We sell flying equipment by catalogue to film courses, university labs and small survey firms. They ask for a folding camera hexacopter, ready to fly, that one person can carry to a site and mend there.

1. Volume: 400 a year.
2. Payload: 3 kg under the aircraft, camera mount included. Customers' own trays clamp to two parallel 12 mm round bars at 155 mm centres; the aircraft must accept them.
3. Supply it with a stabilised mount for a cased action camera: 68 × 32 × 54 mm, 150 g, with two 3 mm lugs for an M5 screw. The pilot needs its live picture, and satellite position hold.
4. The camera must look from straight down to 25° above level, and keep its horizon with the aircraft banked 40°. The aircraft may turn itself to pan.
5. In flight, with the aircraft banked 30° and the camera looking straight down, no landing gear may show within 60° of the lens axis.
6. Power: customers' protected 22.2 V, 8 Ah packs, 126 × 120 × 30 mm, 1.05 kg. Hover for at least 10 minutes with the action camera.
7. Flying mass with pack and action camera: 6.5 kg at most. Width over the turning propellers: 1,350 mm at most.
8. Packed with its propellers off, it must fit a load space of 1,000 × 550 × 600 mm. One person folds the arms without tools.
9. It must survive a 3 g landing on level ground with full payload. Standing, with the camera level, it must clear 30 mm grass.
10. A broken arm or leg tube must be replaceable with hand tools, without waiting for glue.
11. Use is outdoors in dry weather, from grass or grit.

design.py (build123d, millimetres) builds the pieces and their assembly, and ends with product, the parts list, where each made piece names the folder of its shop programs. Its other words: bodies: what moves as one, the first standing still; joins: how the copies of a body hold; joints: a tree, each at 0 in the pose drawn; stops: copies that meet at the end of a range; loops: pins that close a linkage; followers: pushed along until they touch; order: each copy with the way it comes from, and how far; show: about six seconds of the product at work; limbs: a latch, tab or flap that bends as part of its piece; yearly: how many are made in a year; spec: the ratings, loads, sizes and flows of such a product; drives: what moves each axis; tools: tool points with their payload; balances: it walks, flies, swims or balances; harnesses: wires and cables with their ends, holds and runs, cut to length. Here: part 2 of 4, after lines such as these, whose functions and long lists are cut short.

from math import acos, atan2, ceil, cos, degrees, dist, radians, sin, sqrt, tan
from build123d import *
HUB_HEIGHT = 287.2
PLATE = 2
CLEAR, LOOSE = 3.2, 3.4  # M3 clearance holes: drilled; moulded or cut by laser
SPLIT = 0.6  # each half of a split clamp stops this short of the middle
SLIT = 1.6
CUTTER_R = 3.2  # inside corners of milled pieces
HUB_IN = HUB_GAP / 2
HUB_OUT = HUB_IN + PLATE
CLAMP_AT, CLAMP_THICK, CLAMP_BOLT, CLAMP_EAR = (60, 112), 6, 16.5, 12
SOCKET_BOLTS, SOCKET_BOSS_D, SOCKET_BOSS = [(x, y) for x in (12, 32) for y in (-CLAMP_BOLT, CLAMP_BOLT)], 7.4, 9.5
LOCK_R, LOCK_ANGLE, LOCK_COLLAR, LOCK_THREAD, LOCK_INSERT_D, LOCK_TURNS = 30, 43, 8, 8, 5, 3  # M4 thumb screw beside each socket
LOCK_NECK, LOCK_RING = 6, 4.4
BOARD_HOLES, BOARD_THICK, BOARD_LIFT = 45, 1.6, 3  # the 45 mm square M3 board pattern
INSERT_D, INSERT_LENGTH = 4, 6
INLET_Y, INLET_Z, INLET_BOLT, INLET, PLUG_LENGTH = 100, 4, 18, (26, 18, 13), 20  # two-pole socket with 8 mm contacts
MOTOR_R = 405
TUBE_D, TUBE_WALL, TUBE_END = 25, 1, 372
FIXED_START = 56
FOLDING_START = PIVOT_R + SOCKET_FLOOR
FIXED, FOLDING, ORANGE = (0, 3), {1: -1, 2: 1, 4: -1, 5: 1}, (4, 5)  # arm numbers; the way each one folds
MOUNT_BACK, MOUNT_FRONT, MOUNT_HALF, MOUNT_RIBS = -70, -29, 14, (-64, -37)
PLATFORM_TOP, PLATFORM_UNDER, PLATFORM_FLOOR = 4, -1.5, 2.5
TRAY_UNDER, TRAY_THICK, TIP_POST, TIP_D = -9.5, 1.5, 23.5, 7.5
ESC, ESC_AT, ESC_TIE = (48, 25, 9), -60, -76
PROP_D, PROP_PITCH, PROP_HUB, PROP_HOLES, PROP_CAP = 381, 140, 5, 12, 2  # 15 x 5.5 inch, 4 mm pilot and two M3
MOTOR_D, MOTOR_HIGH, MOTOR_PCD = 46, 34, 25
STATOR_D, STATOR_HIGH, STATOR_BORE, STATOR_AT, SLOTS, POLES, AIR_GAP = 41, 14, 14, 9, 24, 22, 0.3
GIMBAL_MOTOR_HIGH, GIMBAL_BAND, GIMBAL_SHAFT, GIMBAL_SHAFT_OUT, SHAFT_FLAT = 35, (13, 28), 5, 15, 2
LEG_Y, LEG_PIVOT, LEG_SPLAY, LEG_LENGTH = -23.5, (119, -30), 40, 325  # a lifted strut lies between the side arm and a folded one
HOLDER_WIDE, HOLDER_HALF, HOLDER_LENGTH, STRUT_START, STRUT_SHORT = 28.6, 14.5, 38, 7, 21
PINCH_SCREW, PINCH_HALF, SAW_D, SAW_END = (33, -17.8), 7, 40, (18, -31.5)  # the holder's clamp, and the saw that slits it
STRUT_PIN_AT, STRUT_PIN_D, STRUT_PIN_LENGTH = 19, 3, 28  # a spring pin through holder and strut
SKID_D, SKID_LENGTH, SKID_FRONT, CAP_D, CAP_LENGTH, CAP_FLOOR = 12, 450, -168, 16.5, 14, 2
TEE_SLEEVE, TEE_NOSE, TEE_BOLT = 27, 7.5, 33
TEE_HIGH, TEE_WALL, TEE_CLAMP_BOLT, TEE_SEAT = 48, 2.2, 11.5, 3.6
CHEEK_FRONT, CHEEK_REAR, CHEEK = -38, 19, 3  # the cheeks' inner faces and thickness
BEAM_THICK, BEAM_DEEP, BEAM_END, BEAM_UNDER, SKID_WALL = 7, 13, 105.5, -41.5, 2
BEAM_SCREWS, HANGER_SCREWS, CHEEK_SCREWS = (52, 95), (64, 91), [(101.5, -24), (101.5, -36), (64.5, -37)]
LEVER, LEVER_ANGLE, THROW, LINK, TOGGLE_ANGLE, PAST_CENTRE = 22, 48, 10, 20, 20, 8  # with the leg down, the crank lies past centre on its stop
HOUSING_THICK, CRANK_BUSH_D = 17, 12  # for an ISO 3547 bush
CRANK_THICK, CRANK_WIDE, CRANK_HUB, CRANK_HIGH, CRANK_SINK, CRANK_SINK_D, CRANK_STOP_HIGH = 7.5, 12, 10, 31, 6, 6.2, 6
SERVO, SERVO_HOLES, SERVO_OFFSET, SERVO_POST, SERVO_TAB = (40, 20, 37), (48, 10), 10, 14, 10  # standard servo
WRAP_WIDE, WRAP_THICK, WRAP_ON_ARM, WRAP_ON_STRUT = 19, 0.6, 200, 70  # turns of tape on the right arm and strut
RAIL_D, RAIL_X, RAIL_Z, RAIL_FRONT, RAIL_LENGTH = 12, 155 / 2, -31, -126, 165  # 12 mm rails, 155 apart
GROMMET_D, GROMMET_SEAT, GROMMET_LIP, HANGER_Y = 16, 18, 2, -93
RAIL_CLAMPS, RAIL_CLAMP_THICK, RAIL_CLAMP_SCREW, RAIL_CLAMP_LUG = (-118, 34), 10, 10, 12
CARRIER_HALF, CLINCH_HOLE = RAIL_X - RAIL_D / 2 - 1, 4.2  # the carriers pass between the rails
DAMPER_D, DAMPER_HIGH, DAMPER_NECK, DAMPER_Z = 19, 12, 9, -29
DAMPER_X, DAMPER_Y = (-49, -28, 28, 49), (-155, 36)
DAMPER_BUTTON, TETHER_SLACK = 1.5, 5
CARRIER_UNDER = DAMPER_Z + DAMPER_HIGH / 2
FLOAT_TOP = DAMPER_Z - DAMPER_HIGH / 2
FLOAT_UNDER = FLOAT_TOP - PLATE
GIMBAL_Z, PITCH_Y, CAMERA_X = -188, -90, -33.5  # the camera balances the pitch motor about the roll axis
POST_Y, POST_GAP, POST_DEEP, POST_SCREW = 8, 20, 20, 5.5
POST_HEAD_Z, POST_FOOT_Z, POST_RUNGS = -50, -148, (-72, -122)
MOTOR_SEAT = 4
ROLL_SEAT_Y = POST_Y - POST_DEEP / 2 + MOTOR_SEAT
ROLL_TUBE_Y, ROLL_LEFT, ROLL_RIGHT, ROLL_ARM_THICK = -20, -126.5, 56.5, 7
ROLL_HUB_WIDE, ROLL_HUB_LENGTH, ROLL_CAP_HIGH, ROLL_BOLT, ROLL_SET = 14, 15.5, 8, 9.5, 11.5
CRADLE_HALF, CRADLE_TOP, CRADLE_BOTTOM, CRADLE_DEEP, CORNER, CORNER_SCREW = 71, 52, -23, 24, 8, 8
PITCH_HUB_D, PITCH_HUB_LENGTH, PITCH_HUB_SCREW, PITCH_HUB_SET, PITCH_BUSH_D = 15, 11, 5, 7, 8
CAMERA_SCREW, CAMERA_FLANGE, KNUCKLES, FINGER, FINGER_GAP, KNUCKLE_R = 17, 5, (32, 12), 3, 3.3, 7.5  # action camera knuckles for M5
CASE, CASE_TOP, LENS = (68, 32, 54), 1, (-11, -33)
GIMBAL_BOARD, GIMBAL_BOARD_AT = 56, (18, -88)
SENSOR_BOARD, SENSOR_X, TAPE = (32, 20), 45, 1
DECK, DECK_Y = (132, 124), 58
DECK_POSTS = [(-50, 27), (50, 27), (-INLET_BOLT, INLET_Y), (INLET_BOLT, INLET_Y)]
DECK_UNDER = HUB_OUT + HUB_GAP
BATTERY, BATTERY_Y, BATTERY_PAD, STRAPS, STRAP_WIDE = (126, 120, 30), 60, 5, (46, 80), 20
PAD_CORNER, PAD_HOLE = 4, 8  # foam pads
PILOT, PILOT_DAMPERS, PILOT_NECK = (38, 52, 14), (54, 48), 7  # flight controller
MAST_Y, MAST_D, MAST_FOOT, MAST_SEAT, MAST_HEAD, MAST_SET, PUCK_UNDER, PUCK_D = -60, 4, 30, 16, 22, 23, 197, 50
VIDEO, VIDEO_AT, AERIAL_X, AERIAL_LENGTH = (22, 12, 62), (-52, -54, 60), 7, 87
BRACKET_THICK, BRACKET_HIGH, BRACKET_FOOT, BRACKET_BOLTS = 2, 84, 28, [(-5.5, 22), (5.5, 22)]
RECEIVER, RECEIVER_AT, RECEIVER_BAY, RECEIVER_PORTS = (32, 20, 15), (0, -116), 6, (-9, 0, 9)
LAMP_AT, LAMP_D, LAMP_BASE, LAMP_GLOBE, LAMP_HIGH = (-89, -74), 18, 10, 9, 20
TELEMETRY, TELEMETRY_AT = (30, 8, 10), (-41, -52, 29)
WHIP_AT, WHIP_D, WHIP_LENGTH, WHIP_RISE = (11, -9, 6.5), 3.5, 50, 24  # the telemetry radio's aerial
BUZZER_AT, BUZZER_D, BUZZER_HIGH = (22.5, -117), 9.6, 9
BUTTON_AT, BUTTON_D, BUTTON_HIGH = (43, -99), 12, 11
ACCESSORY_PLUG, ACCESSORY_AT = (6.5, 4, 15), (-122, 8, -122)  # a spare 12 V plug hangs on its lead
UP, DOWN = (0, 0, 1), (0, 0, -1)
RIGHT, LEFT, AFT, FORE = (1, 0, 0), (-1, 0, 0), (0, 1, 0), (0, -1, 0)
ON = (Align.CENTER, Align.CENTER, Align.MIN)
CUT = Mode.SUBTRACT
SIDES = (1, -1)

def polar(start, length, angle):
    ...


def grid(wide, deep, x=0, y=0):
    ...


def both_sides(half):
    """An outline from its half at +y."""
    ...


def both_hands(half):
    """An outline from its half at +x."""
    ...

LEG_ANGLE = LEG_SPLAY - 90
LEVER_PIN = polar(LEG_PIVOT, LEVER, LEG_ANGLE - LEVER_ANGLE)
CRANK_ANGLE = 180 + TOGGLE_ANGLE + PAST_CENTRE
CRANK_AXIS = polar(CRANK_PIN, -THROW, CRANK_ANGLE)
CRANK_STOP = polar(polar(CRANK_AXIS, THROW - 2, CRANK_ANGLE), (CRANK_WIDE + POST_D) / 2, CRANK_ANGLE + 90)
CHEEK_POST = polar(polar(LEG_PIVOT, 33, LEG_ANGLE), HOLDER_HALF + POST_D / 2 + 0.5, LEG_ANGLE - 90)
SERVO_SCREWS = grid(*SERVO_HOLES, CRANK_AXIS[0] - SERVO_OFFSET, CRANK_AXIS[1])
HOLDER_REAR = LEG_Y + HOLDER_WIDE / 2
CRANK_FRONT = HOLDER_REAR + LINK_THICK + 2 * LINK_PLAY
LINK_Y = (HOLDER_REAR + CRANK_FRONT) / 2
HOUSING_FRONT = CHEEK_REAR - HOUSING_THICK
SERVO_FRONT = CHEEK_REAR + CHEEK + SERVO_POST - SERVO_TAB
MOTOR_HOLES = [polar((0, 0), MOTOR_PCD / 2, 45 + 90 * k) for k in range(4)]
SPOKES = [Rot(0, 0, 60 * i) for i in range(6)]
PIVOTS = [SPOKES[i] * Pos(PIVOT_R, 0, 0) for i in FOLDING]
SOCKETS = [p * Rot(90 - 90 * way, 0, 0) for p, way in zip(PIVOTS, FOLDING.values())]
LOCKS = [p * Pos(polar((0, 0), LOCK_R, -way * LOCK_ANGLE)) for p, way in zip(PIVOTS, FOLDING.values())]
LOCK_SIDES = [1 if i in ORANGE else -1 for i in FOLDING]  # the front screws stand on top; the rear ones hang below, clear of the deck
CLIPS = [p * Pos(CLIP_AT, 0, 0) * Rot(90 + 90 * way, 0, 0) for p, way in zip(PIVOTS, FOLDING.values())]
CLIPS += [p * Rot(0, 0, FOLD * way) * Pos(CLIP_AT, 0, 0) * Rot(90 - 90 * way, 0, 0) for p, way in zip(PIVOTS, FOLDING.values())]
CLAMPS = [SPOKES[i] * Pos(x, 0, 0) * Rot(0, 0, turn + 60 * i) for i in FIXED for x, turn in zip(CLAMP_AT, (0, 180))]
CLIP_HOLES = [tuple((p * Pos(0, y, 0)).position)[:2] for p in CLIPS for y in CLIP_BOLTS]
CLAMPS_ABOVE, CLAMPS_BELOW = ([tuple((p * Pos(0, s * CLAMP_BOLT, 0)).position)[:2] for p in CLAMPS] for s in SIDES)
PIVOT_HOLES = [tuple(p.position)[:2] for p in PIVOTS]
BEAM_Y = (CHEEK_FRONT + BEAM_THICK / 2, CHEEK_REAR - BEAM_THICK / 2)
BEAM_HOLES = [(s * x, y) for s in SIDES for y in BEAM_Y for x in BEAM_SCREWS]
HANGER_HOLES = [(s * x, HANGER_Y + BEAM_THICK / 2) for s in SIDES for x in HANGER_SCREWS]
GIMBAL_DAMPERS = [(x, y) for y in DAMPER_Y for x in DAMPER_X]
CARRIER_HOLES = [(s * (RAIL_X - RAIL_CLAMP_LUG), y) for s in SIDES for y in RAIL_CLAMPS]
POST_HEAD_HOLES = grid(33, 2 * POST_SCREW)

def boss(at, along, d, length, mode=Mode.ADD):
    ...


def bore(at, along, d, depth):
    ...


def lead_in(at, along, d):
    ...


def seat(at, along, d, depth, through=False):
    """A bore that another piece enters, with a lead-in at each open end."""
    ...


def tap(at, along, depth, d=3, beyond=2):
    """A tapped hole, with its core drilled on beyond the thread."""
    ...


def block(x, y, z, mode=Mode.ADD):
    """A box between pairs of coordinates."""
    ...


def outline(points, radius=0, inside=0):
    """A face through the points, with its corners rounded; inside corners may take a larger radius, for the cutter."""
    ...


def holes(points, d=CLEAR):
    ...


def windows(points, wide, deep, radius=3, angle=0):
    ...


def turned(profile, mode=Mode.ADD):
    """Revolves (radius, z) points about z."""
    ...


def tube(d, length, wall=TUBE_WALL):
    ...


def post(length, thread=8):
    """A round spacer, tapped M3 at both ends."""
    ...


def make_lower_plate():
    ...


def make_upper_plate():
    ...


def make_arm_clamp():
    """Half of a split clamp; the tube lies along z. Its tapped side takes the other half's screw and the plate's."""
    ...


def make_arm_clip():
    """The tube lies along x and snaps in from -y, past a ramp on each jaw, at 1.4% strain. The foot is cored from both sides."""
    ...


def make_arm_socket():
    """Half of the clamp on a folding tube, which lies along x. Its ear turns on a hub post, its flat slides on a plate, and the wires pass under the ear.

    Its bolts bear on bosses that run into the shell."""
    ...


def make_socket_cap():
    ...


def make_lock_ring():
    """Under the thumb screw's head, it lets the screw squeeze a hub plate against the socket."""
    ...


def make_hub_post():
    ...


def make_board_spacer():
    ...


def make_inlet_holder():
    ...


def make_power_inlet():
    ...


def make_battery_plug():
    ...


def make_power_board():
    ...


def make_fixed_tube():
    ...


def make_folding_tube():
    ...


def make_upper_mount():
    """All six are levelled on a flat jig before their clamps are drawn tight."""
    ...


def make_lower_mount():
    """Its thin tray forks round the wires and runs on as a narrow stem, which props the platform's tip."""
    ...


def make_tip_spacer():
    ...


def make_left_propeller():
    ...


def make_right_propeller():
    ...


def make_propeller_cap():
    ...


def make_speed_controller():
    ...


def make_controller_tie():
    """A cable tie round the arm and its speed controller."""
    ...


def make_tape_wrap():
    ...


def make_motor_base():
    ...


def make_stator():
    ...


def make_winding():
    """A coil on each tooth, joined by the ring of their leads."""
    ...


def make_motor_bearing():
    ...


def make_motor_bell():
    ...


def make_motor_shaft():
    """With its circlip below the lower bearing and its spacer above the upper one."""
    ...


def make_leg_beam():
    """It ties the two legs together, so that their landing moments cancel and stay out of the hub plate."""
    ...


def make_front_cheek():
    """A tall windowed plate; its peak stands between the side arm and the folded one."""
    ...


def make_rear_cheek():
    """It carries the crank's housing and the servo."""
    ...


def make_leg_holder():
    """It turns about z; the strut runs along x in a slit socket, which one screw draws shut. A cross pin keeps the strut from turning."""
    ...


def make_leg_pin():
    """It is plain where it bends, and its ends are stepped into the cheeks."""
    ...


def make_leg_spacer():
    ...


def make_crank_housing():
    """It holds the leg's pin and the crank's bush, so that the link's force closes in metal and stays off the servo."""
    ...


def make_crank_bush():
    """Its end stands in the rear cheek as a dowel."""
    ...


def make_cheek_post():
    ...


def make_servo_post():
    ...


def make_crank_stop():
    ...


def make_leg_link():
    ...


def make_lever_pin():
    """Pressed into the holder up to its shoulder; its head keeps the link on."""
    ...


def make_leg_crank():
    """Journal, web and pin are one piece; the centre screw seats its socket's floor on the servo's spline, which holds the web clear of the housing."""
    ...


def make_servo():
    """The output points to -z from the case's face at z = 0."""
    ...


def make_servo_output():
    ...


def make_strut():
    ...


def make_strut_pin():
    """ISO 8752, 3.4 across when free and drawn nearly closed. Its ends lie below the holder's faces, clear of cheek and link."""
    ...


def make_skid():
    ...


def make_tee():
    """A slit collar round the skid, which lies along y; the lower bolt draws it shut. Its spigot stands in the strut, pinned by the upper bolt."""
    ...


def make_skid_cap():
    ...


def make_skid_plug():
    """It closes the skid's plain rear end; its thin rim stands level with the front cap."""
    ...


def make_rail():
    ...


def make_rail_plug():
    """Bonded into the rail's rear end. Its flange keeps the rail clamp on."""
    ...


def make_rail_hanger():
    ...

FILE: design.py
def make_grommet():
    with BuildPart() as part:
        Cylinder(GROMMET_D / 2 + 0.05, BEAM_THICK)
        for s in SIDES:
            boss((0, 0, s * BEAM_THICK / 2), (0, 0, -s), GROMMET_SEAT - 0.4, GROMMET_LIP)
        bore((0, 0, -BEAM_THICK), UP, RAIL_D - 0.1, 2 * BEAM_THICK)
    return part.part


def make_rail_clamp():
    """The rail lies along z; one screw draws the slit shut. The clamp stays on the rail: a carrier rests on its lug, screwed from below."""
    top = CARRIER_UNDER - RAIL_Z
    with BuildPart() as part:
        with BuildSketch():
            add(outline([(-15.5, top), (13.5, top), (13.5, -5), (6.5, -5), (4, -8), (-4, -8), (-7.5, -4), (-15.5, -4)], 1.5, CUTTER_R))
            add(outline(both_sides([(0, SLIT / 2), (14, SLIT / 2)])), mode=CUT)
        extrude(amount=RAIL_CLAMP_THICK / 2, both=True)
        seat((0, 0, -RAIL_CLAMP_THICK / 2), UP, RAIL_D, RAIL_CLAMP_THICK, through=True)
        bore((-RAIL_CLAMP_LUG, top, 0), FORE, CLEAR, top + 4)
        tap((RAIL_CLAMP_SCREW, top, 0), FORE, top, beyond=0)
        bore((RAIL_CLAMP_SCREW, 0, 0), FORE, CLEAR, 6)
    return part.part


def carrier(half, end, openings=()):
    """One of the two plates from which the dampers hang; the leg beams pass between them."""
    with BuildPart() as part:
        with BuildSketch():
            add(outline(both_hands(half), 3))
            holes([(x, DAMPER_Y[end]) for x in DAMPER_X], DAMPER_NECK)
            holes([hole for hole in CARRIER_HOLES if hole[1] == RAIL_CLAMPS[end]], CLINCH_HOLE)
            for y, wide, deep in openings:
                windows([(0, y)], wide, deep, 6)
        extrude(amount=PLATE)
    return part.part


def make_front_carrier():
    row, clamp = DAMPER_Y[0], RAIL_CLAMPS[0]
    return carrier([(58, row - 9), (58, clamp - 5), (CARRIER_HALF, clamp - 5), (CARRIER_HALF, clamp + 5)], 0, [(-134, 90, 20)])


def make_rear_carrier():
    row, clamp = DAMPER_Y[1], RAIL_CLAMPS[1]
    return carrier([(58, row + 9), (58, clamp + 4.8), (CARRIER_HALF, clamp + 4.8), (CARRIER_HALF, clamp - 5), (58, row - 9)], 1)


def make_floating_plate():
    front, rear = DAMPER_Y
    with BuildPart() as part:
        with BuildSketch():
            add(outline(both_hands([(58, front - 9), (58, front + 9), (47, front + 18), (47, -58), (26, -20), (26, rear - 18), (58, rear - 9), (58, rear + 9)]), 4))
            holes(GIMBAL_DAMPERS, DAMPER_NECK)
            holes([(x, POST_Y + y) for x, y in POST_HEAD_HOLES] + grid(BOARD_HOLES, BOARD_HOLES, *GIMBAL_BOARD_AT))
            windows([(0, -130)], 70, 22, 6)
            windows([GIMBAL_BOARD_AT], 34, 34, 6)
            windows([(-24, GIMBAL_BOARD_AT[1])], 24, 44, 6)
            add(outline(both_hands([(30, -56), (12, -14)]), 5), mode=CUT)
        extrude(amount=PLATE)
    return part.part


def damper(neck_d, wall, shoulder, inner):
    """A hollow ball with a neck and a button at each end; shoulder and inner are the radii at which its outside and inside end."""
    half, neck = DAMPER_HIGH / 2, neck_d / 2
    end, hollow = half + PLATE + DAMPER_BUTTON, neck - wall
    with BuildPart() as part:
        with BuildSketch(Plane.XZ):
            with BuildLine():
                ThreePointArc((shoulder, -half), (DAMPER_D / 2, 0), (shoulder, half))
                ThreePointArc((inner, wall - half), (DAMPER_D / 2 - wall, 0), (inner, half - wall))
                for s in SIDES:
                    Polyline([(r, s * z) for r, z in [(shoulder, half), (neck, half), (neck, half + PLATE), (neck + 1.5, half + PLATE), (neck + 0.7, end), (hollow, end), (hollow, half - wall), (inner, half - wall)]])
            make_face()
        revolve(axis=Axis.Z)
    return part.part


def make_damper():
    return damper(DAMPER_NECK, 1.8, 6.5, 5)


def make_pilot_damper():
    """In 30 Shore A it gives 0.47 N/mm: the controller rides at 36 Hz, well under the rotors' 65 Hz and the blades' 130 Hz."""
    return damper(PILOT_NECK, 1, 4.5, 4.3)


def make_tether():
    """A slack cable tie through two dampers and both plates; it catches the gimbal if dampers pull out."""
    top, bottom = DAMPER_HIGH / 2 + PLATE + DAMPER_BUTTON, -DAMPER_HIGH / 2 - PLATE - DAMPER_BUTTON - TETHER_SLACK
    with BuildPart() as part:
        with BuildSketch(Plane.XZ):
            with Locations((0, (top + bottom) / 2)):
                for more, mode in ((1, Mode.ADD), (0, CUT)):
                    RectangleRounded(DAMPER_X[1] - DAMPER_X[0] - 1 + 2 * more, top - bottom + 2 * more, 1.5 + more, mode=mode)
        extrude(amount=1.8, both=True)
        block((3, 8), (-2.5, 2.5), (bottom - 0.5, bottom - 4.5))
    return part.part


# ---------------------------------------------------------------- gimbal

def make_post_head():
    """A tee in (x, z) under the floating plate, drawn from its top face."""
    drop = POST_HEAD_Z - FLOAT_UNDER
    with BuildPart() as part:
        with BuildSketch():
            add(outline(both_hands([(20, 0), (20, -5), (POST_GAP / 2, -5), (POST_GAP / 2, drop - 4)]), 0, CUTTER_R))
            windows([(0, -5.5)], 14, 7, CUTTER_R)
        extrude(amount=POST_DEEP / 2 - 1, both=True)
        for x, z in POST_HEAD_HOLES:
            tap((x, 0, z), FORE, 5, beyond=0)
        for x, z in grid(POST_GAP, 2 * POST_SCREW):
            tap((x, drop, z), (-x, 0, 0), 7, beyond=3)
    return part.part


def make_post_side():
    """Drawn in (y, z) about the post's middle."""
    top, bottom = POST_HEAD_Z + 4.5, POST_FOOT_Z - 7
    with BuildPart() as part:
        with BuildSketch():
            add(outline(both_hands([(POST_DEEP / 2 + 1, bottom), (POST_DEEP / 2 + 1, top)]), 3))
            holes([(s * POST_SCREW, z) for s in SIDES for z in (POST_HEAD_Z, POST_FOOT_Z)] + [(0, z) for z in POST_RUNGS])
            windows([(0, sum(POST_RUNGS) / 2)], 8, 34, 3.5)
        extrude(amount=PLATE / 2, both=True)
    return part.part


def make_post_rung():
    return post(POST_GAP, 7)


def make_post_foot():
    """The roll motor sits on z = 0; y is up."""
    screws = POST_FOOT_Z - GIMBAL_Z
    with BuildPart() as part:
        with BuildSketch():
            Circle(17)
            add(outline(both_hands([(17, 0), (17, screws - 12), (POST_GAP / 2, screws - 8), (POST_GAP / 2, screws + 4)]), 0, CUTTER_R))
            holes(MOTOR_HOLES)
            holes([(0, 0)], 10)
        extrude(amount=-MOTOR_SEAT)
        block((-POST_GAP / 2, POST_GAP / 2), (screws - 4, screws + 4), (0, POST_DEEP - MOTOR_SEAT))
        for x, z in grid(POST_GAP, 2 * POST_SCREW, 0, POST_DEEP / 2 - MOTOR_SEAT):
            tap((x, screws, z), (-x, 0, 0), 7, beyond=3)
    return part.part


def make_roll_hub():
    """The roll tube lies along z; the motor's shaft comes in from +x."""
    with BuildPart() as part:
        with BuildSketch():
            add(outline(both_sides([(SPLIT, 13), (ROLL_HUB_LENGTH, 13)]), 1))
            Circle(RAIL_D / 2, mode=CUT)
        extrude(amount=ROLL_HUB_WIDE / 2, both=True)
        seat((ROLL_HUB_LENGTH, 0, 0), LEFT, GIMBAL_SHAFT, ROLL_HUB_LENGTH)
        tap((ROLL_SET, 0, ROLL_HUB_WIDE / 2), DOWN, ROLL_HUB_WIDE / 2, beyond=0)
        for s in SIDES:
            tap((SPLIT, s * ROLL_BOLT, 0), RIGHT, 9)
    return part.part


def make_roll_cap():
    with BuildPart() as part:
        with BuildSketch():
            add(outline(both_sides([(-SPLIT, 13), (-ROLL_CAP_HIGH, 13)]), 1))
            Circle(RAIL_D / 2, mode=CUT)
        extrude(amount=ROLL_HUB_WIDE / 2, both=True)
        for s in SIDES:
            bore((0, s * ROLL_BOLT, 0), LEFT, CLEAR, ROLL_CAP_HIGH)
    return part.part


def make_roll_tube():
    return tube(RAIL_D, ROLL_RIGHT - ROLL_LEFT)


def roll_arm():
    """The pitch axis is z; the slit eye for the roll tube lies along +x."""
    reach = ROLL_TUBE_Y - PITCH_Y
    with BuildPart() as part:
        with BuildSketch():
            add(outline(both_sides([(-17, 10), (-10, 17), (12, 17), (24, 6), (reach - 12, 6), (reach - 5, 9), (reach + 3, 9), (reach + 5.8, 6), (reach + 14, 6)]), 1, CUTTER_R))
            windows([(reach / 2 + 5, 0)], 34, 7, CUTTER_R)
            add(outline(both_sides([(reach, SLIT / 2), (reach + 15, SLIT / 2)])), mode=CUT)
        extrude(amount=ROLL_ARM_THICK)
        seat((reach, 0, 0), UP, RAIL_D, ROLL_ARM_THICK, through=True)
        bore((reach + RAIL_CLAMP_SCREW, 0, ROLL_ARM_THICK / 2), AFT, CLEAR, 7)
        tap((reach + RAIL_CLAMP_SCREW, 0, ROLL_ARM_THICK / 2), FORE, 7)
    return part.part


def make_motor_arm():
    blank = roll_arm()
    with BuildPart() as part:
        add(blank)
        block((-18, 18), (-18, 18), (MOTOR_SEAT, ROLL_ARM_THICK), CUT)
        bore((0, 0, 0), UP, 10, MOTOR_SEAT)
        for x, y in MOTOR_HOLES:
            bore((x, y, 0), UP, CLEAR, MOTOR_SEAT)
    return part.part


def make_bush_arm():
    blank = roll_arm()
    with BuildPart() as part:
        add(blank)
        seat((0, 0, ROLL_ARM_THICK), DOWN, PITCH_BUSH_D, ROLL_ARM_THICK)
        with PolarLocations(11, 6):
            Cylinder(3.5, ROLL_ARM_THICK, align=ON, mode=CUT)
    return part.part


def make_pitch_bush():
    free, tight, end = GIMBAL_SHAFT / 2 + 0.1, PITCH_BUSH_D / 2 + 0.04, ROLL_ARM_THICK + 1.7
    with BuildPart() as part:
        turned([(free, 0), (tight - 0.3, 0), (tight, 0.6), (tight, ROLL_ARM_THICK), (5.5, ROLL_ARM_THICK), (5.5, end), (free, end)])
        lead_in((0, 0, end), DOWN, 2 * free)
    return part.part


def make_pitch_hub():
    with BuildPart() as part:
        Cylinder(PITCH_HUB_D / 2, PITCH_HUB_LENGTH, align=ON)
        chamfer(part.edges().filter_by(GeomType.CIRCLE), 0.3)
        seat((0, 0, PITCH_HUB_LENGTH), DOWN, GIMBAL_SHAFT, PITCH_HUB_LENGTH)
        tap((0, PITCH_HUB_D / 2, PITCH_HUB_SET), FORE, PITCH_HUB_D / 2, beyond=0)
        for s in SIDES:
            tap((s * PITCH_HUB_SCREW, 0, 0), UP, 5, d=2)
    return part.part


def make_cradle_side():
    with BuildPart() as part:
        with BuildSketch():
            add(outline(both_hands([(CRADLE_DEEP / 2 - 2, CRADLE_BOTTOM), (CRADLE_DEEP / 2, CRADLE_TOP)]), 2.5))
            holes([(s * PITCH_HUB_SCREW, 0) for s in SIDES], 2.2)
            holes([(s * (CORNER_SCREW - 4.8), CRADLE_TOP - CORNER / 2) for s in SIDES] + [(0, CRADLE_BOTTOM + 5)])
            windows([(0, 25)], 9, 28, 4)
        extrude(amount=PLATE)
    return part.part


def make_corner_block():
    """Its length lies along x; the side plate meets z = 0 and the bar meets the face at +y."""
    with BuildPart() as part:
        block((-CRADLE_DEEP / 2, CRADLE_DEEP / 2), (-CORNER / 2, CORNER / 2), (-CORNER, 0))
        for s in SIDES:
            tap((s * (CORNER_SCREW - 4.8), 0, 0), DOWN, CORNER)
            tap((s * CORNER_SCREW, CORNER / 2, -CORNER / 2), FORE, CORNER)
    return part.part


def make_cradle_bar():
    with BuildPart() as part:
        with BuildSketch():
            RectangleRounded(2 * (CRADLE_HALF + PLATE + 2), CRADLE_DEEP + 2, 3)
            holes(grid(2 * CRADLE_HALF - CORNER, 2 * CORNER_SCREW) + [(s * CAMERA_SCREW, 0) for s in SIDES])
            windows([(-39, 0)], 28, 10, 4)
        extrude(amount=PLATE)
    return part.part


def fingers(plane, offsets, reach):
    """Knuckle fingers about the plane's origin, joined to their piece at reach along the plane's y."""
    with BuildSketch(mode=Mode.PRIVATE) as sketch:
        Circle(KNUCKLE_R)
        add(outline(both_hands([(KNUCKLE_R, 0), (KNUCKLE_R, reach)])))
        holes([(0, 0)], 5.3)
    for offset, thick in offsets:
        extrude(plane.offset(offset) * sketch.sketch, thick / 2, both=True)


TWO_FINGERS = [(s * (FINGER + FINGER_GAP) / 2, FINGER) for s in SIDES]
THREE_FINGERS = [(k * (FINGER + FINGER_GAP), FINGER) for k in (-1, 0, 1)]
KNUCKLE_HALF = 1.5 * FINGER + FINGER_GAP


def make_camera_mount():
    with BuildPart() as part:
        with BuildSketch(Plane.XZ):
            add(outline(both_hands([(9, KNUCKLES[0] + 9), (12, CRADLE_TOP - CAMERA_FLANGE), (23, CRADLE_TOP - CAMERA_FLANGE), (23, CRADLE_TOP)]), 1))
        extrude(amount=CRADLE_DEEP / 2 + 2, both=True)
        fingers(Plane((0, 0, KNUCKLES[0]), RIGHT, FORE), THREE_FINGERS, 10)
        for s in SIDES:
            bore((s * CAMERA_SCREW, 0, CRADLE_TOP), DOWN, LOOSE, 7)
    return part.part


def make_camera_link():
    """It turns the knuckle through a right angle."""
    middle = sum(KNUCKLES) / 2
    with BuildPart() as part:
        block((-KNUCKLE_HALF, KNUCKLE_HALF), (-KNUCKLE_R, KNUCKLE_R), (middle - 2, middle + 2))
        fingers(Plane((0, 0, KNUCKLES[0]), RIGHT, FORE), TWO_FINGERS, -9)
        fingers(Plane((0, 0, KNUCKLES[1]), AFT, RIGHT), THREE_FINGERS, 9)
    return part.part


def make_camera_case():
    middle, fittings = CASE_TOP - CASE[2] / 2, [make_case_door(), make_case_latch(), make_lens_port()]
    with BuildPart() as part:
        with Locations((0, 0, middle)):
            Box(*CASE)
        fillet(part.edges(), 5)
        block((-29.5, 29.5), (-13, CASE[1]), (middle - 21.5, middle + 21.5), CUT)
        fingers(Plane((0, 0, KNUCKLES[1]), AFT, RIGHT), TWO_FINGERS, CASE_TOP - KNUCKLES[1] - 1)
        boss((20, -CASE[1] / 2, -11), FORE, 10, 3)  # mode button
        boss((CASE[0] / 2, 0, -14), RIGHT, 9, 5)  # radio button
        boss((20, -3, CASE_TOP - CASE[2]), DOWN, 11, 2.5)  # shutter
        add(fittings, mode=CUT)
    return part.part


def make_case_door():
    with BuildPart() as part:
        with Locations((0, CASE[1] / 2 - 1, CASE_TOP - CASE[2] / 2)):
            Box(59, 4, 43)
            Box(61, 1, 45)  # sealing bead
    return part.part


def make_case_latch():
    with BuildPart() as part:
        block((-27, 10), (-CASE[1] / 2 + 2, CASE[1] / 2), (CASE_TOP - CASE[2], CASE_TOP - CASE[2] - 3))
        fillet(part.edges().filter_by(Axis.Z), 3)
        for s in SIDES:
            boss((-22, s * 9, CASE_TOP - CASE[2] + 1), RIGHT, 3, 27)  # hinge and catch
    return part.part


def make_camera():
    with BuildPart() as part:
        with Locations((0, 0, CASE_TOP - CASE[2] / 2)):
            Box(59, 26, 43)
        fillet(part.edges().filter_by(Axis.Y), 3)
        block((13, 26), (-13, -12.4), (-38, -21), CUT)
    return part.part


def make_camera_display():
    with BuildPart() as part:
        block((13, 26), (-13, -12.4), (-38, -21))
    return part.part


def make_lens_port():
    with BuildPart() as part:
        with BuildSketch(Plane.XZ.offset(CASE[1] / 2)):
            with Locations(LENS):
                RectangleRounded(42, 38, 7)
        extrude(amount=7)
        front = -CASE[1] / 2 - 7
        for depth, d in ((0, 24), (1, 27)):
            boss((LENS[0], depth - CASE[1] / 2, LENS[1]), AFT, d, 1)  # its collar in the case's wall
        bore((LENS[0], front, LENS[1]), AFT, 27, 2)
        boss((LENS[0], front + 2, LENS[1]), FORE, 14, 1.2)
        for x, z in grid(31, 27, *LENS):
            bore((x, front, z), AFT, 3.5, 1)
    return part.part


def make_gimbal_board():
    with BuildPart() as part:
        with BuildSketch():
            Rectangle(GIMBAL_BOARD, GIMBAL_BOARD)
            holes(grid(BOARD_HOLES, BOARD_HOLES))
        extrude(amount=BOARD_THICK)
    return part.part


def make_sensor_board():
    with BuildPart() as part:
        Box(*SENSOR_BOARD, BOARD_THICK, align=ON)
    return part.part


def make_sensor_pad():
    with BuildPart() as part:
        with BuildSketch():
            RectangleRounded(SENSOR_BOARD[0] - 2, SENSOR_BOARD[1] - 2, PAD_CORNER)
        extrude(amount=TAPE)
    return part.part


# ---------------------------------------------------------------- on top of the hub

def make_deck():
    with BuildPart() as part:
        with BuildSketch():
            with Locations((0, DECK_Y)):
                RectangleRounded(*DECK, 8)
            windows([(s * (BATTERY[0] / 2 + 5), y) for s in SIDES for y in STRAPS], 10, STRAP_WIDE + 5, 2.2)
            windows([(x, 65) for x in (-39, 0, 39)], 30, 50, 6)
            windows([(0, 18)], 76, 28, 6)
            windows([(s * 41, 105) for s in SIDES], 30, 16, 6)
            holes(DECK_POSTS)
        extrude(amount=PLATE)
    return part.part


def make_battery_pad():
    with BuildPart() as part:
        with BuildSketch():
            with Locations((0, BATTERY_Y)):
                RectangleRounded(BATTERY[0] - 6, BATTERY[1] - 6, PAD_CORNER)
            holes(DECK_POSTS, PAD_HOLE)
        extrude(amount=BATTERY_PAD)
    return part.part


def make_battery():
    with BuildPart() as part:
        Box(*BATTERY, align=ON)
        fillet(part.edges(), 6)
    return part.part


def make_battery_strap():
    top = PLATE + BATTERY_PAD + BATTERY[2]
    with BuildPart() as part:
        with BuildSketch(Plane.XZ):
            for more, mode in ((1.2, Mode.ADD), (0, CUT)):
                loop = outline(both_hands([(BATTERY[0] / 2 + more, -more), (BATTERY[0] / 2 + more, top + more)]))
                add(loop.fillet_2d(6 + more, loop.vertices().group_by(Axis.Y)[-1]), mode=mode)
        extrude(amount=STRAP_WIDE / 2, both=True)
    return part.part


def make_pilot_plate():
    with BuildPart() as part:
        with BuildSketch():
            x, y = (size / 2 + 8 for size in PILOT_DAMPERS)
            add(outline(both_sides(both_hands([(21, 9), (x, y - 15), (x, y), (x - 15, y), (14, 26)])), 4))
            holes(grid(*PILOT_DAMPERS), PILOT_NECK)
            windows([(0, 0)], 20, 30, 5)
        extrude(amount=PLATE)
    return part.part


def cased(size):
    """A small case with a bevelled top."""
    with BuildPart() as part:
        with BuildSketch():
            RectangleRounded(*size[:2], 2.5)
        extrude(amount=size[2])
        chamfer(part.edges().group_by(Axis.Z)[-1], 1)
    return part.part


def make_flight_controller():
    return cased(PILOT)


def make_receiver():
    """Its three servo headers stand in a bay in the top."""
    case = cased(RECEIVER)
    with BuildPart() as part:
        add(case)
        block((2 - RECEIVER[0] / 2, RECEIVER[0] / 2 - 2), (-2, 2), (RECEIVER[2] - RECEIVER_BAY, RECEIVER[2]), CUT)
    return part.part


def make_telemetry_radio():
    return cased(TELEMETRY)


def make_telemetry_aerial():
    """A whip on an elbow at the radio's front."""
    with BuildPart() as part:
        boss((WHIP_AT[0], -TELEMETRY[1] / 2, WHIP_AT[2]), FORE, 5, -WHIP_AT[1] - TELEMETRY[1] / 2 + 2.5)
        boss(WHIP_AT, (-cos(radians(WHIP_RISE)), 0, sin(radians(WHIP_RISE))), WHIP_D, WHIP_LENGTH)
        fillet(part.edges().sort_by(Axis.X)[0], 1.2)
    return part.part


def make_buzzer():
    with BuildPart() as part:
        Cylinder(BUZZER_D / 2, BUZZER_HIGH, align=ON)
        fillet(part.edges().sort_by(Axis.Z)[-1], 0.8)
        bore((0, 0, BUZZER_HIGH), DOWN, 2, 2)
    return part.part


def make_arming_button():
    """A sealed push button under a rubber dome."""
    with BuildPart() as part:
        Cylinder(BUTTON_D / 2, BUTTON_HIGH / 2, align=ON)
        chamfer(part.edges().sort_by(Axis.Z)[-1], 0.8)
        Cylinder(BUTTON_D / 2 - 1.5, BUTTON_HIGH, align=ON)
        fillet(part.edges().sort_by(Axis.Z)[-1], 3)
    return part.part


def make_accessory_plug():
    with BuildPart() as part:
        Box(*ACCESSORY_PLUG, align=ON)
        chamfer(part.edges().filter_by(Axis.Z).group_by(Axis.Y)[0], 0.8)
    return part.part


def make_status_lamp():
    """A small globe on a domed foot."""
    with BuildPart() as part:
        Cylinder(LAMP_D / 2, LAMP_BASE, align=ON)
        fillet(part.edges().sort_by(Axis.Z)[-1], 5.5)
        Cylinder(3, LAMP_HIGH - LAMP_GLOBE / 2, align=ON)
        with Locations((0, 0, LAMP_HIGH - LAMP_GLOBE / 2)):
            Sphere(LAMP_GLOBE / 2)
    return part.part


def make_mast_foot():
    with BuildPart() as part:
        turned([(0, 0), (10.5, 0), (10.5, 3), (5.5, 8), (5.5, MAST_FOOT - 1), (4.5, MAST_FOOT), (0, MAST_FOOT)])
        seat((0, 0, MAST_FOOT), DOWN, MAST_D + 0.1, MAST_SEAT)
        tap((0, 0, 0), UP, 7)
        tap((5.5, 0, MAST_SET), LEFT, 5.5, beyond=0)
    return part.part


def make_mast():
    with BuildPart() as part:
        Cylinder(MAST_D / 2, PUCK_UNDER - MAST_HEAD - HUB_OUT - MAST_FOOT + 2 * MAST_SEAT, align=ON)
    return part.part


def make_mast_head():
    with BuildPart() as part:
        turned([(0, 0), (12, 0), (12, 1.5), (3.5, 4), (3.5, MAST_HEAD - 0.5), (3, MAST_HEAD), (0, MAST_HEAD)])
        seat((0, 0, MAST_HEAD), DOWN, MAST_D + 0.1, MAST_SEAT)
    return part.part


def make_puck_base():
    with BuildPart() as part:
        turned([(0, 0), (PUCK_D / 2 - 3, 0), (PUCK_D / 2, 2), (PUCK_D / 2, 3), (0, 3)])
    return part.part


def make_puck_dome():
    with BuildPart() as part:
        with BuildSketch(Plane.XZ):
            with BuildLine():
                Polyline((0, 13), (0, 3), (PUCK_D / 2, 3), (PUCK_D / 2, 5))
                TangentArc((0, 13), (PUCK_D / 2, 5), tangent=(1, 0))
            make_face()
        revolve(axis=Axis.Z)
    return part.part


def make_video_bracket():
    t = BRACKET_THICK
    with BuildPart() as part:
        with BuildSketch(Plane.YZ) as sketch:
            add(outline([(0, 0), (BRACKET_FOOT, 0), (BRACKET_FOOT, t), (t, t), (t, BRACKET_HIGH), (0, BRACKET_HIGH)]))
            fillet(sketch.vertices().sort_by_distance((t, t))[0], t)
            fillet(sketch.vertices().sort_by_distance((0, 0))[0], 2 * t)
        extrude(amount=VIDEO[0] / 2, both=True)
        for x, y in BRACKET_BOLTS:
            bore((x, y, 0), UP, LOOSE, t)
    return part.part


def make_video_sender():
    """A finned case with an SMA socket (1/4-36) on top."""
    wide, deep, high = VIDEO
    with BuildPart() as part:
        Box(*VIDEO, align=ON)
        fillet(part.edges().filter_by(Axis.Z), 1.5)
        with Locations((0, -deep / 2 - 1.5, 31)), GridLocations(3.4, 0, 6, 1):
            Box(1.4, 3, 15)
        boss((AERIAL_X, 0, high), UP, 6.35, 6)
    return part.part


def make_video_shield():
    with BuildPart() as part:
        block((-9.5, 9.5), (-VIDEO[1] / 2 - 3, -VIDEO[1] / 2), (2, 22))
        chamfer(part.edges().group_by(Axis.Y)[0], 0.6)
    return part.part


def make_video_fan():
    with BuildPart() as part:
        with BuildSketch(Plane((0, -VIDEO[1] / 2, VIDEO[2] - 11), RIGHT, FORE)):
            RectangleRounded(20, 20, 2)
            Circle(9, mode=CUT)
            Circle(5)
            with PolarLocations(6.9, 7):
                Rectangle(5.6, 1.6, rotation=25)
            holes(grid(16, 16), 1.8)
        extrude(amount=6)
    return part.part


def make_aerial():
    with BuildPart() as part:
        turned([(0, 6), (3.175, 6), (3.175, 0), (4.5, 0), (4.5, 9), (3.5, 10), (3.5, 13), (4.2, 14), (4.2, 26), (3.6, 28), (3, AERIAL_LENGTH), (0, AERIAL_LENGTH)])
        fillet(part.edges().sort_by(Axis.Z)[-1], 1.5)
    return part.part


# ---------------------------------------------------------------- standard parts

def key_socket(top, across, depth):
    with BuildSketch(mode=Mode.PRIVATE) as sketch:
        RegularPolygon(across / 2, 6, major_radius=False)
    extrude(Pos(0, 0, top) * sketch.sketch, -depth, mode=CUT)


def make_button_screw(length, d=3):
    """ISO 7380"""
    with BuildPart() as part:
        turned([(0, -length), (d / 2, -length), *((r * d, z * d) for r, z in [(0.5, 0), (0.95, 0), (0.95, 0.08), (0.8, 0.3), (0.43, 0.55), (0, 0.55)])])
        key_socket(0.55 * d, {3: 2, 4: 2.5}[d], d / 3)
    return part.part


def make_clinch_nut():
    """M3"""
    with BuildPart() as part:
        turned([(1.5, -0.9), (CLINCH_HOLE / 2, -0.9), (CLINCH_HOLE / 2, 0), (3.15, 0), (3.15, 1.5), (1.5, 1.5)])
    return part.part


def make_cap_screw(d, length):
    """ISO 4762"""
    head, key = {2: (3.8, 1.5), 3: (5.5, 2.5), 5: (8.5, 4)}[d]
    with BuildPart() as part:
        turned([(0, -length), (d / 2, -length), (d / 2, 0), (head / 2, 0), (head / 2, d), (0, d)])
        key_socket(d, key, d / 2)
    return part.part


def make_set_screw(length):
    """ISO 4026 M3"""
    with BuildPart() as part:
        turned([(0, -length), (1.15, -length), (1.5, 0.36 - length), (1.5, 0), (0, 0)])
        key_socket(0, 1.5, 1.5)
    return part.part


def make_lock_nut(d):
    """ISO 10511"""
    across, hexagon, high = {3: (5.5, 2.4, 4), 5: (8, 4.7, 6.2)}[d]
    with BuildPart() as part:
        with BuildSketch():
            RegularPolygon(across / 2, 6, major_radius=False)
        extrude(amount=hexagon)
        Cylinder(across / 2 - 0.2, high, align=ON)
        bore((0, 0, 0), UP, d, high)
    return part.part


def make_insert(thread=3, d=INSERT_D, length=INSERT_LENGTH):
    with BuildPart() as part:
        boss((0, 0, 0), DOWN, d, length)
        bore((0, 0, 0), DOWN, thread, length)
    return part.part


def make_lock_screw():
    """DIN 464 M4 x 8"""  # its head is knurled
    with BuildPart() as part:
        turned([(0, -LOCK_THREAD), (2, -LOCK_THREAD), (2, 0), (LOCK_COLLAR / 2, 0), (LOCK_COLLAR / 2, LOCK_NECK), (7.6, LOCK_NECK), (8, LOCK_NECK + 0.4), (8, 9.1), (7.6, 9.5), (0, 9.5)])
    return part.part


def make_pitch_pin():
    """ISO 2338 5 x 20"""
    with BuildPart() as part:
        Cylinder(GIMBAL_SHAFT / 2, 20, align=ON)
    return part.part


# ---------------------------------------------------------------- places

def at(point, z=UP, x=None):
    """A place with its z axis, and its x axis if that matters."""
    return Location(Plane(point, x_dir=x, z_dir=z))


def upright(s, y):
    """For a piece drawn in (x, z) of the right side; the left one is the same piece turned round."""
    return HUB * at((0, y, 0), (0, -s, 0), (s, 0, 0))


def on_leg(s, point, y, z=AFT, angle=0):
    """At an (x, z) point of side s, with x turned up from outboard by the angle."""
    return HUB * at((s * point[0], y, point[1]), z, (s * cos(radians(angle)), 0, sin(radians(angle))))


HUB = Pos(0, 0, HUB_HEIGHT)
ARMS = [HUB * spoke for spoke in SPOKES]
MOUNTS = [arm * Pos(MOTOR_R, 0, 0) for arm in ARMS]
TIPS = [mount * Pos(TIP_POST, 0, TRAY_UNDER + TRAY_THICK) for mount in MOUNTS]
MOTORS = [mount * Pos(0, 0, PLATFORM_TOP) for mount in MOUNTS]
PROPS = [motor * Pos(0, 0, MOTOR_HIGH) for motor in MOTORS]
LOCK_AXES = [HUB * p * Rot(90 - 90 * side, 0, 0) for p, side in zip(LOCKS, LOCK_SIDES)]
LOCK_SEATS = [p * Pos(0, 0, HUB_IN - 0.2) for p in LOCK_AXES]
CLAMP_HALVES = [HUB * p * at((0, 0, 0), RIGHT, (0, s, 0)) for p in CLAMPS for s in SIDES]
HOLDERS = [on_leg(s, LEG_PIVOT, LEG_Y, (0, s, 0), LEG_ANGLE) for s in SIDES]
TEES = [holder * at((LEG_LENGTH, 0, 0), LEFT, FORE) for holder in HOLDERS]
FOOT = polar(LEG_PIVOT, LEG_LENGTH, LEG_ANGLE)
SERVOS = [on_leg(s, CRANK_AXIS, SERVO_FRONT, AFT, 180) for s in SIDES]
CRANKS = [on_leg(s, CRANK_AXIS, CRANK_FRONT, AFT, CRANK_ANGLE) for s in SIDES]
RAIL_GRIPS = [upright(s, y) * Pos(RAIL_X, RAIL_Z) for s in SIDES for y in RAIL_CLAMPS]
ROLL_MOTOR = HUB * at((0, ROLL_SEAT_Y, GIMBAL_Z), AFT, LEFT)
PITCH_MOTOR = HUB * at((ROLL_RIGHT, PITCH_Y, GIMBAL_Z), RIGHT, FORE)
GIMBAL_MOTORS = [ROLL_MOTOR, PITCH_MOTOR]
ROLL_HUB = HUB * at((0, ROLL_TUBE_Y, GIMBAL_Z), RIGHT, AFT)
ROLL_ARMS = [HUB * at((ROLL_RIGHT, PITCH_Y, GIMBAL_Z), LEFT, AFT), HUB * at((ROLL_LEFT, PITCH_Y, GIMBAL_Z), RIGHT, AFT)]
CRADLE = HUB * Pos(CAMERA_X, PITCH_Y, GIMBAL_Z)
CRADLE_SIDES = [CRADLE * at((s * CRADLE_HALF, 0, 0), (s, 0, 0), (0, s, 0)) for s in SIDES]
PITCH_HUBS = [side * Pos(0, 0, PLATE) * Rot(0, 0, 180) for side in CRADLE_SIDES]
POWER_PLACE = HUB * Pos(0, 0, BOARD_LIFT - HUB_IN)

GIMBAL_PLACE = HUB * at((*GIMBAL_BOARD_AT, FLOAT_UNDER - BOARD_LIFT), DOWN, RIGHT)
SENSOR_PLACE = CRADLE * Pos(SENSOR_X, 0, CRADLE_TOP + PLATE + TAPE)
BOARD_FEET = [board * Pos(x, y) for board in (POWER_PLACE, GIMBAL_PLACE) for x, y in grid(BOARD_HOLES, BOARD_HOLES)]
SENDER = HUB * Pos(VIDEO_AT)
BRACKET = HUB * Pos(VIDEO_AT[0], VIDEO_AT[1] + VIDEO[1] / 2, HUB_OUT)
PUCK = HUB * Pos(0, MAST_Y, PUCK_UNDER)

# Button head screws by length, and lock nuts: each set with its places. Screws in metal threads take medium threadlocker.
# The clamp bolts of the moulded sockets and tees are drawn to 0.3 N m above their nuts' drag.
# A tee's cross bolt is a pin through a hollow tube: its lock nut is run up until it touches, and a quarter turn more.
SCREWS = {
    6: {
        **{f"motor {i}": [m * at((x, y, -PLATFORM_FLOOR), DOWN) for x, y in MOTOR_HOLES] for i, m in enumerate(MOTORS)},
        "post head": [HUB * Pos(x, POST_Y + y, FLOAT_TOP) for x, y in POST_HEAD_HOLES],
    },
    8: {
        "beams": [HUB * Pos(x, y, -HUB_IN) for x, y in BEAM_HOLES],
        "hangers": [HUB * Pos(x, y, -HUB_IN) for x, y in HANGER_HOLES],
        "hub below": [HUB * at((x, y, -HUB_OUT), DOWN) for x, y in PIVOT_HOLES + CLIP_HOLES[8:] + DECK_POSTS[2:]],
        "arms below": [HUB * at((x, y, -HUB_OUT), DOWN) for x, y in CLIP_HOLES[:8] + CLAMPS_BELOW],
        "hub above": [HUB * Pos(x, y, HUB_OUT) for x, y in PIVOT_HOLES + CLIP_HOLES + CLAMPS_ABOVE],
        "upper plate": [HUB * at((x, y, HUB_IN), DOWN) for x, y in DECK_POSTS + [(0, MAST_Y)]],
        "deck": [HUB * Pos(x, y, DECK_UNDER + PLATE) for x, y in DECK_POSTS],
        **{f"front cheek {s}": [on_leg(s, CHEEK_POST, CHEEK_FRONT - CHEEK, FORE)] for s in SIDES},
        **{f"rear cheek {s}": [on_leg(s, CHEEK_POST, CHEEK_REAR + CHEEK)] for s in SIDES},
        "front beam": [on_leg(s, p, CHEEK_FRONT - CHEEK, FORE) for s in SIDES for p in CHEEK_SCREWS[:2]],
        "rear beam": [on_leg(s, p, CHEEK_REAR + CHEEK) for s in SIDES for p in CHEEK_SCREWS],
        **{f"servo posts {s}": [on_leg(s, p, CHEEK_REAR, FORE) for p in SERVO_SCREWS] for s in SIDES},
        **{f"servo {s}": [on_leg(s, p, SERVO_FRONT + SERVO_TAB + 2.5) for p in SERVO_SCREWS] for s in SIDES},
        **{f"post side {s}": [HUB * at((s * (POST_GAP / 2 + PLATE), POST_Y + y, z), (s, 0, 0))
                              for y, z in [(k * POST_SCREW, z) for k in SIDES for z in (POST_HEAD_Z, POST_FOOT_Z)] + [(0, z) for z in POST_RUNGS]] for s in SIDES},
        **{f"gimbal motor {i}": [m * at((x, y, -MOTOR_SEAT), DOWN) for x, y in MOTOR_HOLES] for i, m in enumerate(GIMBAL_MOTORS)},
        **{f"cradle side {i}": [side * Pos(k * (CORNER_SCREW - 4.8), CRADLE_TOP - CORNER / 2, PLATE) for k in SIDES] for i, side in enumerate(CRADLE_SIDES)},
        "cradle bar": [CRADLE * Pos(x, y, CRADLE_TOP + PLATE) for x, y in grid(2 * CRADLE_HALF - CORNER, 2 * CORNER_SCREW)],
        **{f"trim {i}": [side * Pos(0, CRADLE_BOTTOM + 5, PLATE)] for i, side in enumerate(CRADLE_SIDES)},
    },
    10: {
        "bracket": [BRACKET * at((x, y, -PLATE), DOWN) for x, y in BRACKET_BOLTS],
    },
    12: {
        **{f"tip {i}": [m * at((TIP_POST, 0, TRAY_UNDER), DOWN)] for i, m in enumerate(MOUNTS)},
        **{f"propeller {i}": [p * Pos(s * PROP_HOLES / 2, 0, PROP_HUB + PROP_CAP) for s in SIDES] for i, p in enumerate(PROPS)},
        "power board": [p * at((0, 0, -BOARD_LIFT - PLATE), DOWN) for p in BOARD_FEET[:4]],
        "gimbal board": [p * at((0, 0, -BOARD_LIFT - PLATE), DOWN) for p in BOARD_FEET[4:]],
        "rail clamps": [p * at((RAIL_CLAMP_SCREW, -5, 0), FORE) for p in RAIL_GRIPS],
        **{f"roll arm {i}": [arm * at((ROLL_TUBE_Y - PITCH_Y + RAIL_CLAMP_SCREW, 6, ROLL_ARM_THICK / 2), AFT)] for i, arm in enumerate(ROLL_ARMS)},
        "camera mount": [CRADLE * Pos(s * CAMERA_SCREW, 0, CRADLE_TOP + PLATE) for s in SIDES],
    },
    16: {
        "roll cap": [ROLL_HUB * at((-ROLL_CAP_HIGH, s * ROLL_BOLT, 0), LEFT) for s in SIDES],
        **{f"holder {s}": [holder * Pos(*PINCH_SCREW, PINCH_HALF)] for s, holder in zip(SIDES, HOLDERS)},
        "carriers": [p * at((-RAIL_CLAMP_LUG, -4, 0), FORE) for p in RAIL_GRIPS],
    },
    20: {
        **{f"mount {i}": [m * Pos(x, s * CLAMP_BOLT, MOUNT_HALF) for x in MOUNT_RIBS for s in SIDES] for i, m in enumerate(MOUNTS)},
        **{f"clamp {k}": [half * at((-CLAMP_BOLT, CLAMP_EAR, 0), AFT)] for k, half in enumerate(CLAMP_HALVES, 1)},
    },
    25: {
        **{f"crank {s}": [on_leg(s, CRANK_AXIS, CRANK_FRONT + CRANK_SINK, FORE)] for s in SIDES},
        **{f"crank stop {s}": [on_leg(s, CRANK_STOP, CHEEK_REAR + CHEEK)] for s in SIDES},
        **{f"socket {k}": [HUB * p * Pos(x, y, SPLIT + SOCKET_BOSS) for x, y in SOCKET_BOLTS] for k, p in enumerate(PIVOTS, 1)},
    },
    30: {f"tee {s}": [tee * at((TUBE_D / 2, 0, TEE_BOLT), RIGHT)] for s, tee in zip(SIDES, TEES)},
}
NUTS = {
    "power board nuts": [p * Pos(0, 0, BOARD_THICK) for p in BOARD_FEET[:4]],
    "gimbal board nuts": [p * Pos(0, 0, BOARD_THICK) for p in BOARD_FEET[4:]],
    "bracket nuts": [BRACKET * Pos(x, y, BRACKET_THICK) for x, y in BRACKET_BOLTS],
    "camera mount nuts": [CRADLE * at((s * CAMERA_SCREW, 0, CRADLE_TOP - CAMERA_FLANGE), DOWN) for s in SIDES],
    **{f"socket nuts {k}": [HUB * p * at((x, y, -SPLIT - SOCKET_BOSS), DOWN, RIGHT) for x, y in SOCKET_BOLTS] for k, p in enumerate(PIVOTS, 1)},
    **{f"tee nut {s}": [tee * at((-TUBE_D / 2, 0, TEE_BOLT), LEFT)] for s, tee in zip(SIDES, TEES)},
    **{f"skid nut {s}": [tee * at((-TEE_SEAT, 0, TEE_CLAMP_BOLT), LEFT, AFT)] for s, tee in zip(SIDES, TEES)},
    **{f"trim nut {i}": [side * at((0, CRADLE_BOTTOM + 5, 0), DOWN)] for i, side in enumerate(CRADLE_SIDES)},
}
INSERTS = [HUB * at((x, y, s * HUB_IN), (0, 0, s)) for x, y in CLIP_HOLES for s in SIDES] + [HUB * at((x, y, -HUB_IN), DOWN) for x, y in DECK_POSTS[2:]]
KNUCKLE_AXES = [CRADLE * at((0, 0, KNUCKLES[0]), FORE), CRADLE * at((0, 0, KNUCKLES[1]), RIGHT)]
SET_SCREWS = [
    ROLL_HUB * Pos(ROLL_SET, 0, SHAFT_FLAT + 5),
    PITCH_HUBS[0] * at((0, SHAFT_FLAT + 5, PITCH_HUB_SET), AFT),
    PITCH_HUBS[1] * at((0, GIMBAL_SHAFT / 2 + 5, PITCH_HUB_SET), AFT),
    HUB * at((MAST_D / 2 + 5, MAST_Y, HUB_OUT + MAST_SET), RIGHT),
]


def copies(piece, places):
    return [place * piece for place in places]


def every(sets):
    return [place for places in sets.values() for place in places]


if __name__ == "__main__":
    stator, winding = make_stator(), make_winding()
    upper_mount, lower_mount = make_upper_mount(), make_lower_mount()
    assembly = Compound(children=[
        HUB * Pos(0, 0, -HUB_OUT) * make_lower_plate(),  # Lower plate-1
        HUB * Pos(0, 0, HUB_IN) * make_upper_plate(),  # Upper plate-1
        *copies(make_arm_clamp(), CLAMP_HALVES),  # Arm clamp
        *copies(make_arm_clip(), [HUB * p for p in CLIPS]),  # Arm clip
        *copies(make_arm_socket(), [HUB * p for p in SOCKETS]),  # Arm socket
        *copies(make_socket_cap(), [HUB * p for p in SOCKETS]),  # Socket cap
        *copies(make_insert(4, LOCK_INSERT_D, LOCK_THREAD), LOCK_SEATS),  # Lock insert
        *copies(make_lock_screw(), [p * Pos(0, 0, HUB_OUT + LOCK_RING - LOCK_NECK) for p in LOCK_AXES]),  # Lock screw
        *copies(make_lock_ring(), [p * Pos(0, 0, HUB_OUT) for p in LOCK_AXES]),  # Lock ring
        *copies(make_hub_post(), [HUB * Pos(x, y, -HUB_IN) for x, y in PIVOT_HOLES] + [HUB * Pos(x, y, HUB_OUT) for x, y in DECK_POSTS]),  # Hub post
        *copies(make_board_spacer(), [p * Pos(0, 0, -BOARD_LIFT) for p in BOARD_FEET]),  # Board spacer
        POWER_PLACE * make_power_board(),  # Power board-1
        HUB * Pos(0, INLET_Y) * make_inlet_holder(),  # Inlet holder-1
        HUB * Pos(0, INLET_Y, INLET_Z) * make_power_inlet(),  # Power inlet-1
        HUB * Pos(0, INLET_Y + (INLET[1] + PLUG_LENGTH) / 2, INLET_Z) * make_battery_plug(),  # Battery plug-1
        *copies(make_fixed_tube(), [ARMS[i] * at((FIXED_START, 0, 0), RIGHT) for i in FIXED]),  # Fixed tube
        *copies(make_folding_tube(), [ARMS[i] * at((FOLDING_START, 0, 0), RIGHT) for i in FOLDING]),  # Folding tube
        *copies(upper_mount, MOUNTS[:4]),  # Upper mount
        *copies(lower_mount, MOUNTS[:4]),  # Lower mount
        *copies(upper_mount, MOUNTS[4:]),  # Upper nose mount
        *copies(lower_mount, MOUNTS[4:]),  # Lower nose mount
        *copies(make_tip_spacer(), TIPS[:4]),  # Tip spacer
        *copies(make_tip_spacer(), TIPS[4:]),  # Tip nose spacer
        *copies(make_motor_base(), MOTORS),  # Motor base
        *copies(stator, [m * Pos(0, 0, STATOR_AT) for m in MOTORS]),  # Motor stator
        *copies(winding, [m * Pos(0, 0, STATOR_AT) for m in MOTORS]),  # Motor winding
        *copies(make_motor_bearing(), [m * Pos(0, 0, z) for m in MOTORS for z in (0, STATOR_AT + STATOR_HIGH - 4)]),  # Motor bearing
        *copies(make_motor_bell(), MOTORS),  # Motor bell
        *copies(make_motor_shaft(), MOTORS),  # Motor shaft
        *copies(make_left_propeller(), PROPS[0::2]),  # Left propeller
        *copies(make_right_propeller(), PROPS[1::2]),  # Right propeller
        *copies(make_propeller_cap(), [p * Pos(0, 0, PROP_HUB) for p in PROPS]),  # Propeller cap
        *copies(make_speed_controller(), [m * Pos(ESC_AT, 0, -MOUNT_HALF - ESC[2] / 2) for m in MOUNTS]),  # Speed controller
        *copies(make_controller_tie(), [m * Pos(ESC_TIE, 0, 0) * Rot(0, 0, 180 * (i == FIXED[1])) for i, m in enumerate(MOUNTS)]),  # Controller tie
        *copies(make_leg_beam(), [upright(1, y) for y in BEAM_Y]),  # Leg beam
        *copies(make_front_cheek(), [upright(s, CHEEK_FRONT - CHEEK / 2) for s in SIDES]),  # Front cheek
        *copies(make_rear_cheek(), [upright(s, CHEEK_REAR + CHEEK / 2) for s in SIDES]),  # Rear cheek
        *copies(make_leg_pin(), [on_leg(s, LEG_PIVOT, (CHEEK_FRONT + CHEEK_REAR) / 2) for s in SIDES]),  # Leg pin
        *copies(make_leg_spacer(), [on_leg(s, LEG_PIVOT, HOUSING_FRONT, FORE) for s in SIDES]),  # Leg spacer
        *copies(make_crank_housing(), [upright(s, CHEEK_REAR - HOUSING_THICK / 2) for s in SIDES]),  # Crank housing
        *copies(make_crank_bush(), [on_leg(s, CRANK_AXIS, HOUSING_FRONT) for s in SIDES]),  # Crank bush
        *copies(make_cheek_post(), [on_leg(s, CHEEK_POST, CHEEK_FRONT) for s in SIDES]),  # Cheek post
        *copies(make_leg_holder(), HOLDERS),  # Leg holder
        *copies(make_strut(), [h * at((STRUT_START, 0, 0), RIGHT, FORE) for h in HOLDERS]),  # Strut
        *copies(make_strut_pin(), [h * Pos(STRUT_PIN_AT, 0, -STRUT_PIN_LENGTH / 2) for h in HOLDERS]),  # Strut pin
        *copies(make_tape_wrap(), [ARMS[0] * at((WRAP_ON_ARM, 0, 0), RIGHT), HOLDERS[0] * at((WRAP_ON_STRUT, 0, 0), RIGHT)]),  # Tape wrap
        *copies(make_tee(), TEES),  # Tee
        *copies(make_skid(), [on_leg(s, FOOT, SKID_FRONT) for s in SIDES]),  # Skid
        *copies(make_skid_cap(), [on_leg(s, FOOT, SKID_FRONT - CAP_FLOOR) for s in SIDES]),  # Skid cap
        *copies(make_skid_plug(), [on_leg(s, FOOT, SKID_FRONT + SKID_LENGTH + CAP_FLOOR, FORE) for s in SIDES]),  # Skid plug
        *copies(make_leg_link(), [on_leg(s, LEVER_PIN, LINK_Y, AFT, TOGGLE_ANGLE) for s in SIDES]),  # Leg link
        *copies(make_lever_pin(), [on_leg(s, LEVER_PIN, HOLDER_REAR) for s in SIDES]),  # Lever pin
        *copies(make_leg_crank(), CRANKS),  # Leg crank
        *copies(make_crank_stop(), [on_leg(s, CRANK_STOP, HOUSING_FRONT, FORE) for s in SIDES]),  # Crank stop
        *copies(make_servo_post(), [on_leg(s, p, CHEEK_REAR + CHEEK) for s in SIDES for p in SERVO_SCREWS]),  # Servo post
        *copies(make_servo(), SERVOS),  # Servo
        *copies(make_servo_output(), [crank * Pos(0, 0, SERVO_FRONT - CRANK_FRONT) for crank in CRANKS]),  # Servo output
        *copies(make_rail_hanger(), [upright(s, HANGER_Y + BEAM_THICK / 2) * Pos(RAIL_X, RAIL_Z) for s in SIDES]),  # Rail hanger
        *copies(make_grommet(), [on_leg(s, (RAIL_X, RAIL_Z), y) for s in SIDES for y in (BEAM_Y[1], HANGER_Y + BEAM_THICK / 2)]),  # Grommet
        *copies(make_rail(), [on_leg(s, (RAIL_X, RAIL_Z), RAIL_FRONT) for s in SIDES]),  # Rail
        *copies(make_rail_plug(), [on_leg(s, (RAIL_X, RAIL_Z), RAIL_FRONT + RAIL_LENGTH, FORE) for s in SIDES]),  # Rail plug
        *copies(make_rail_clamp(), RAIL_GRIPS),  # Rail clamp
        HUB * Pos(0, 0, CARRIER_UNDER) * make_front_carrier(),  # Front carrier-1
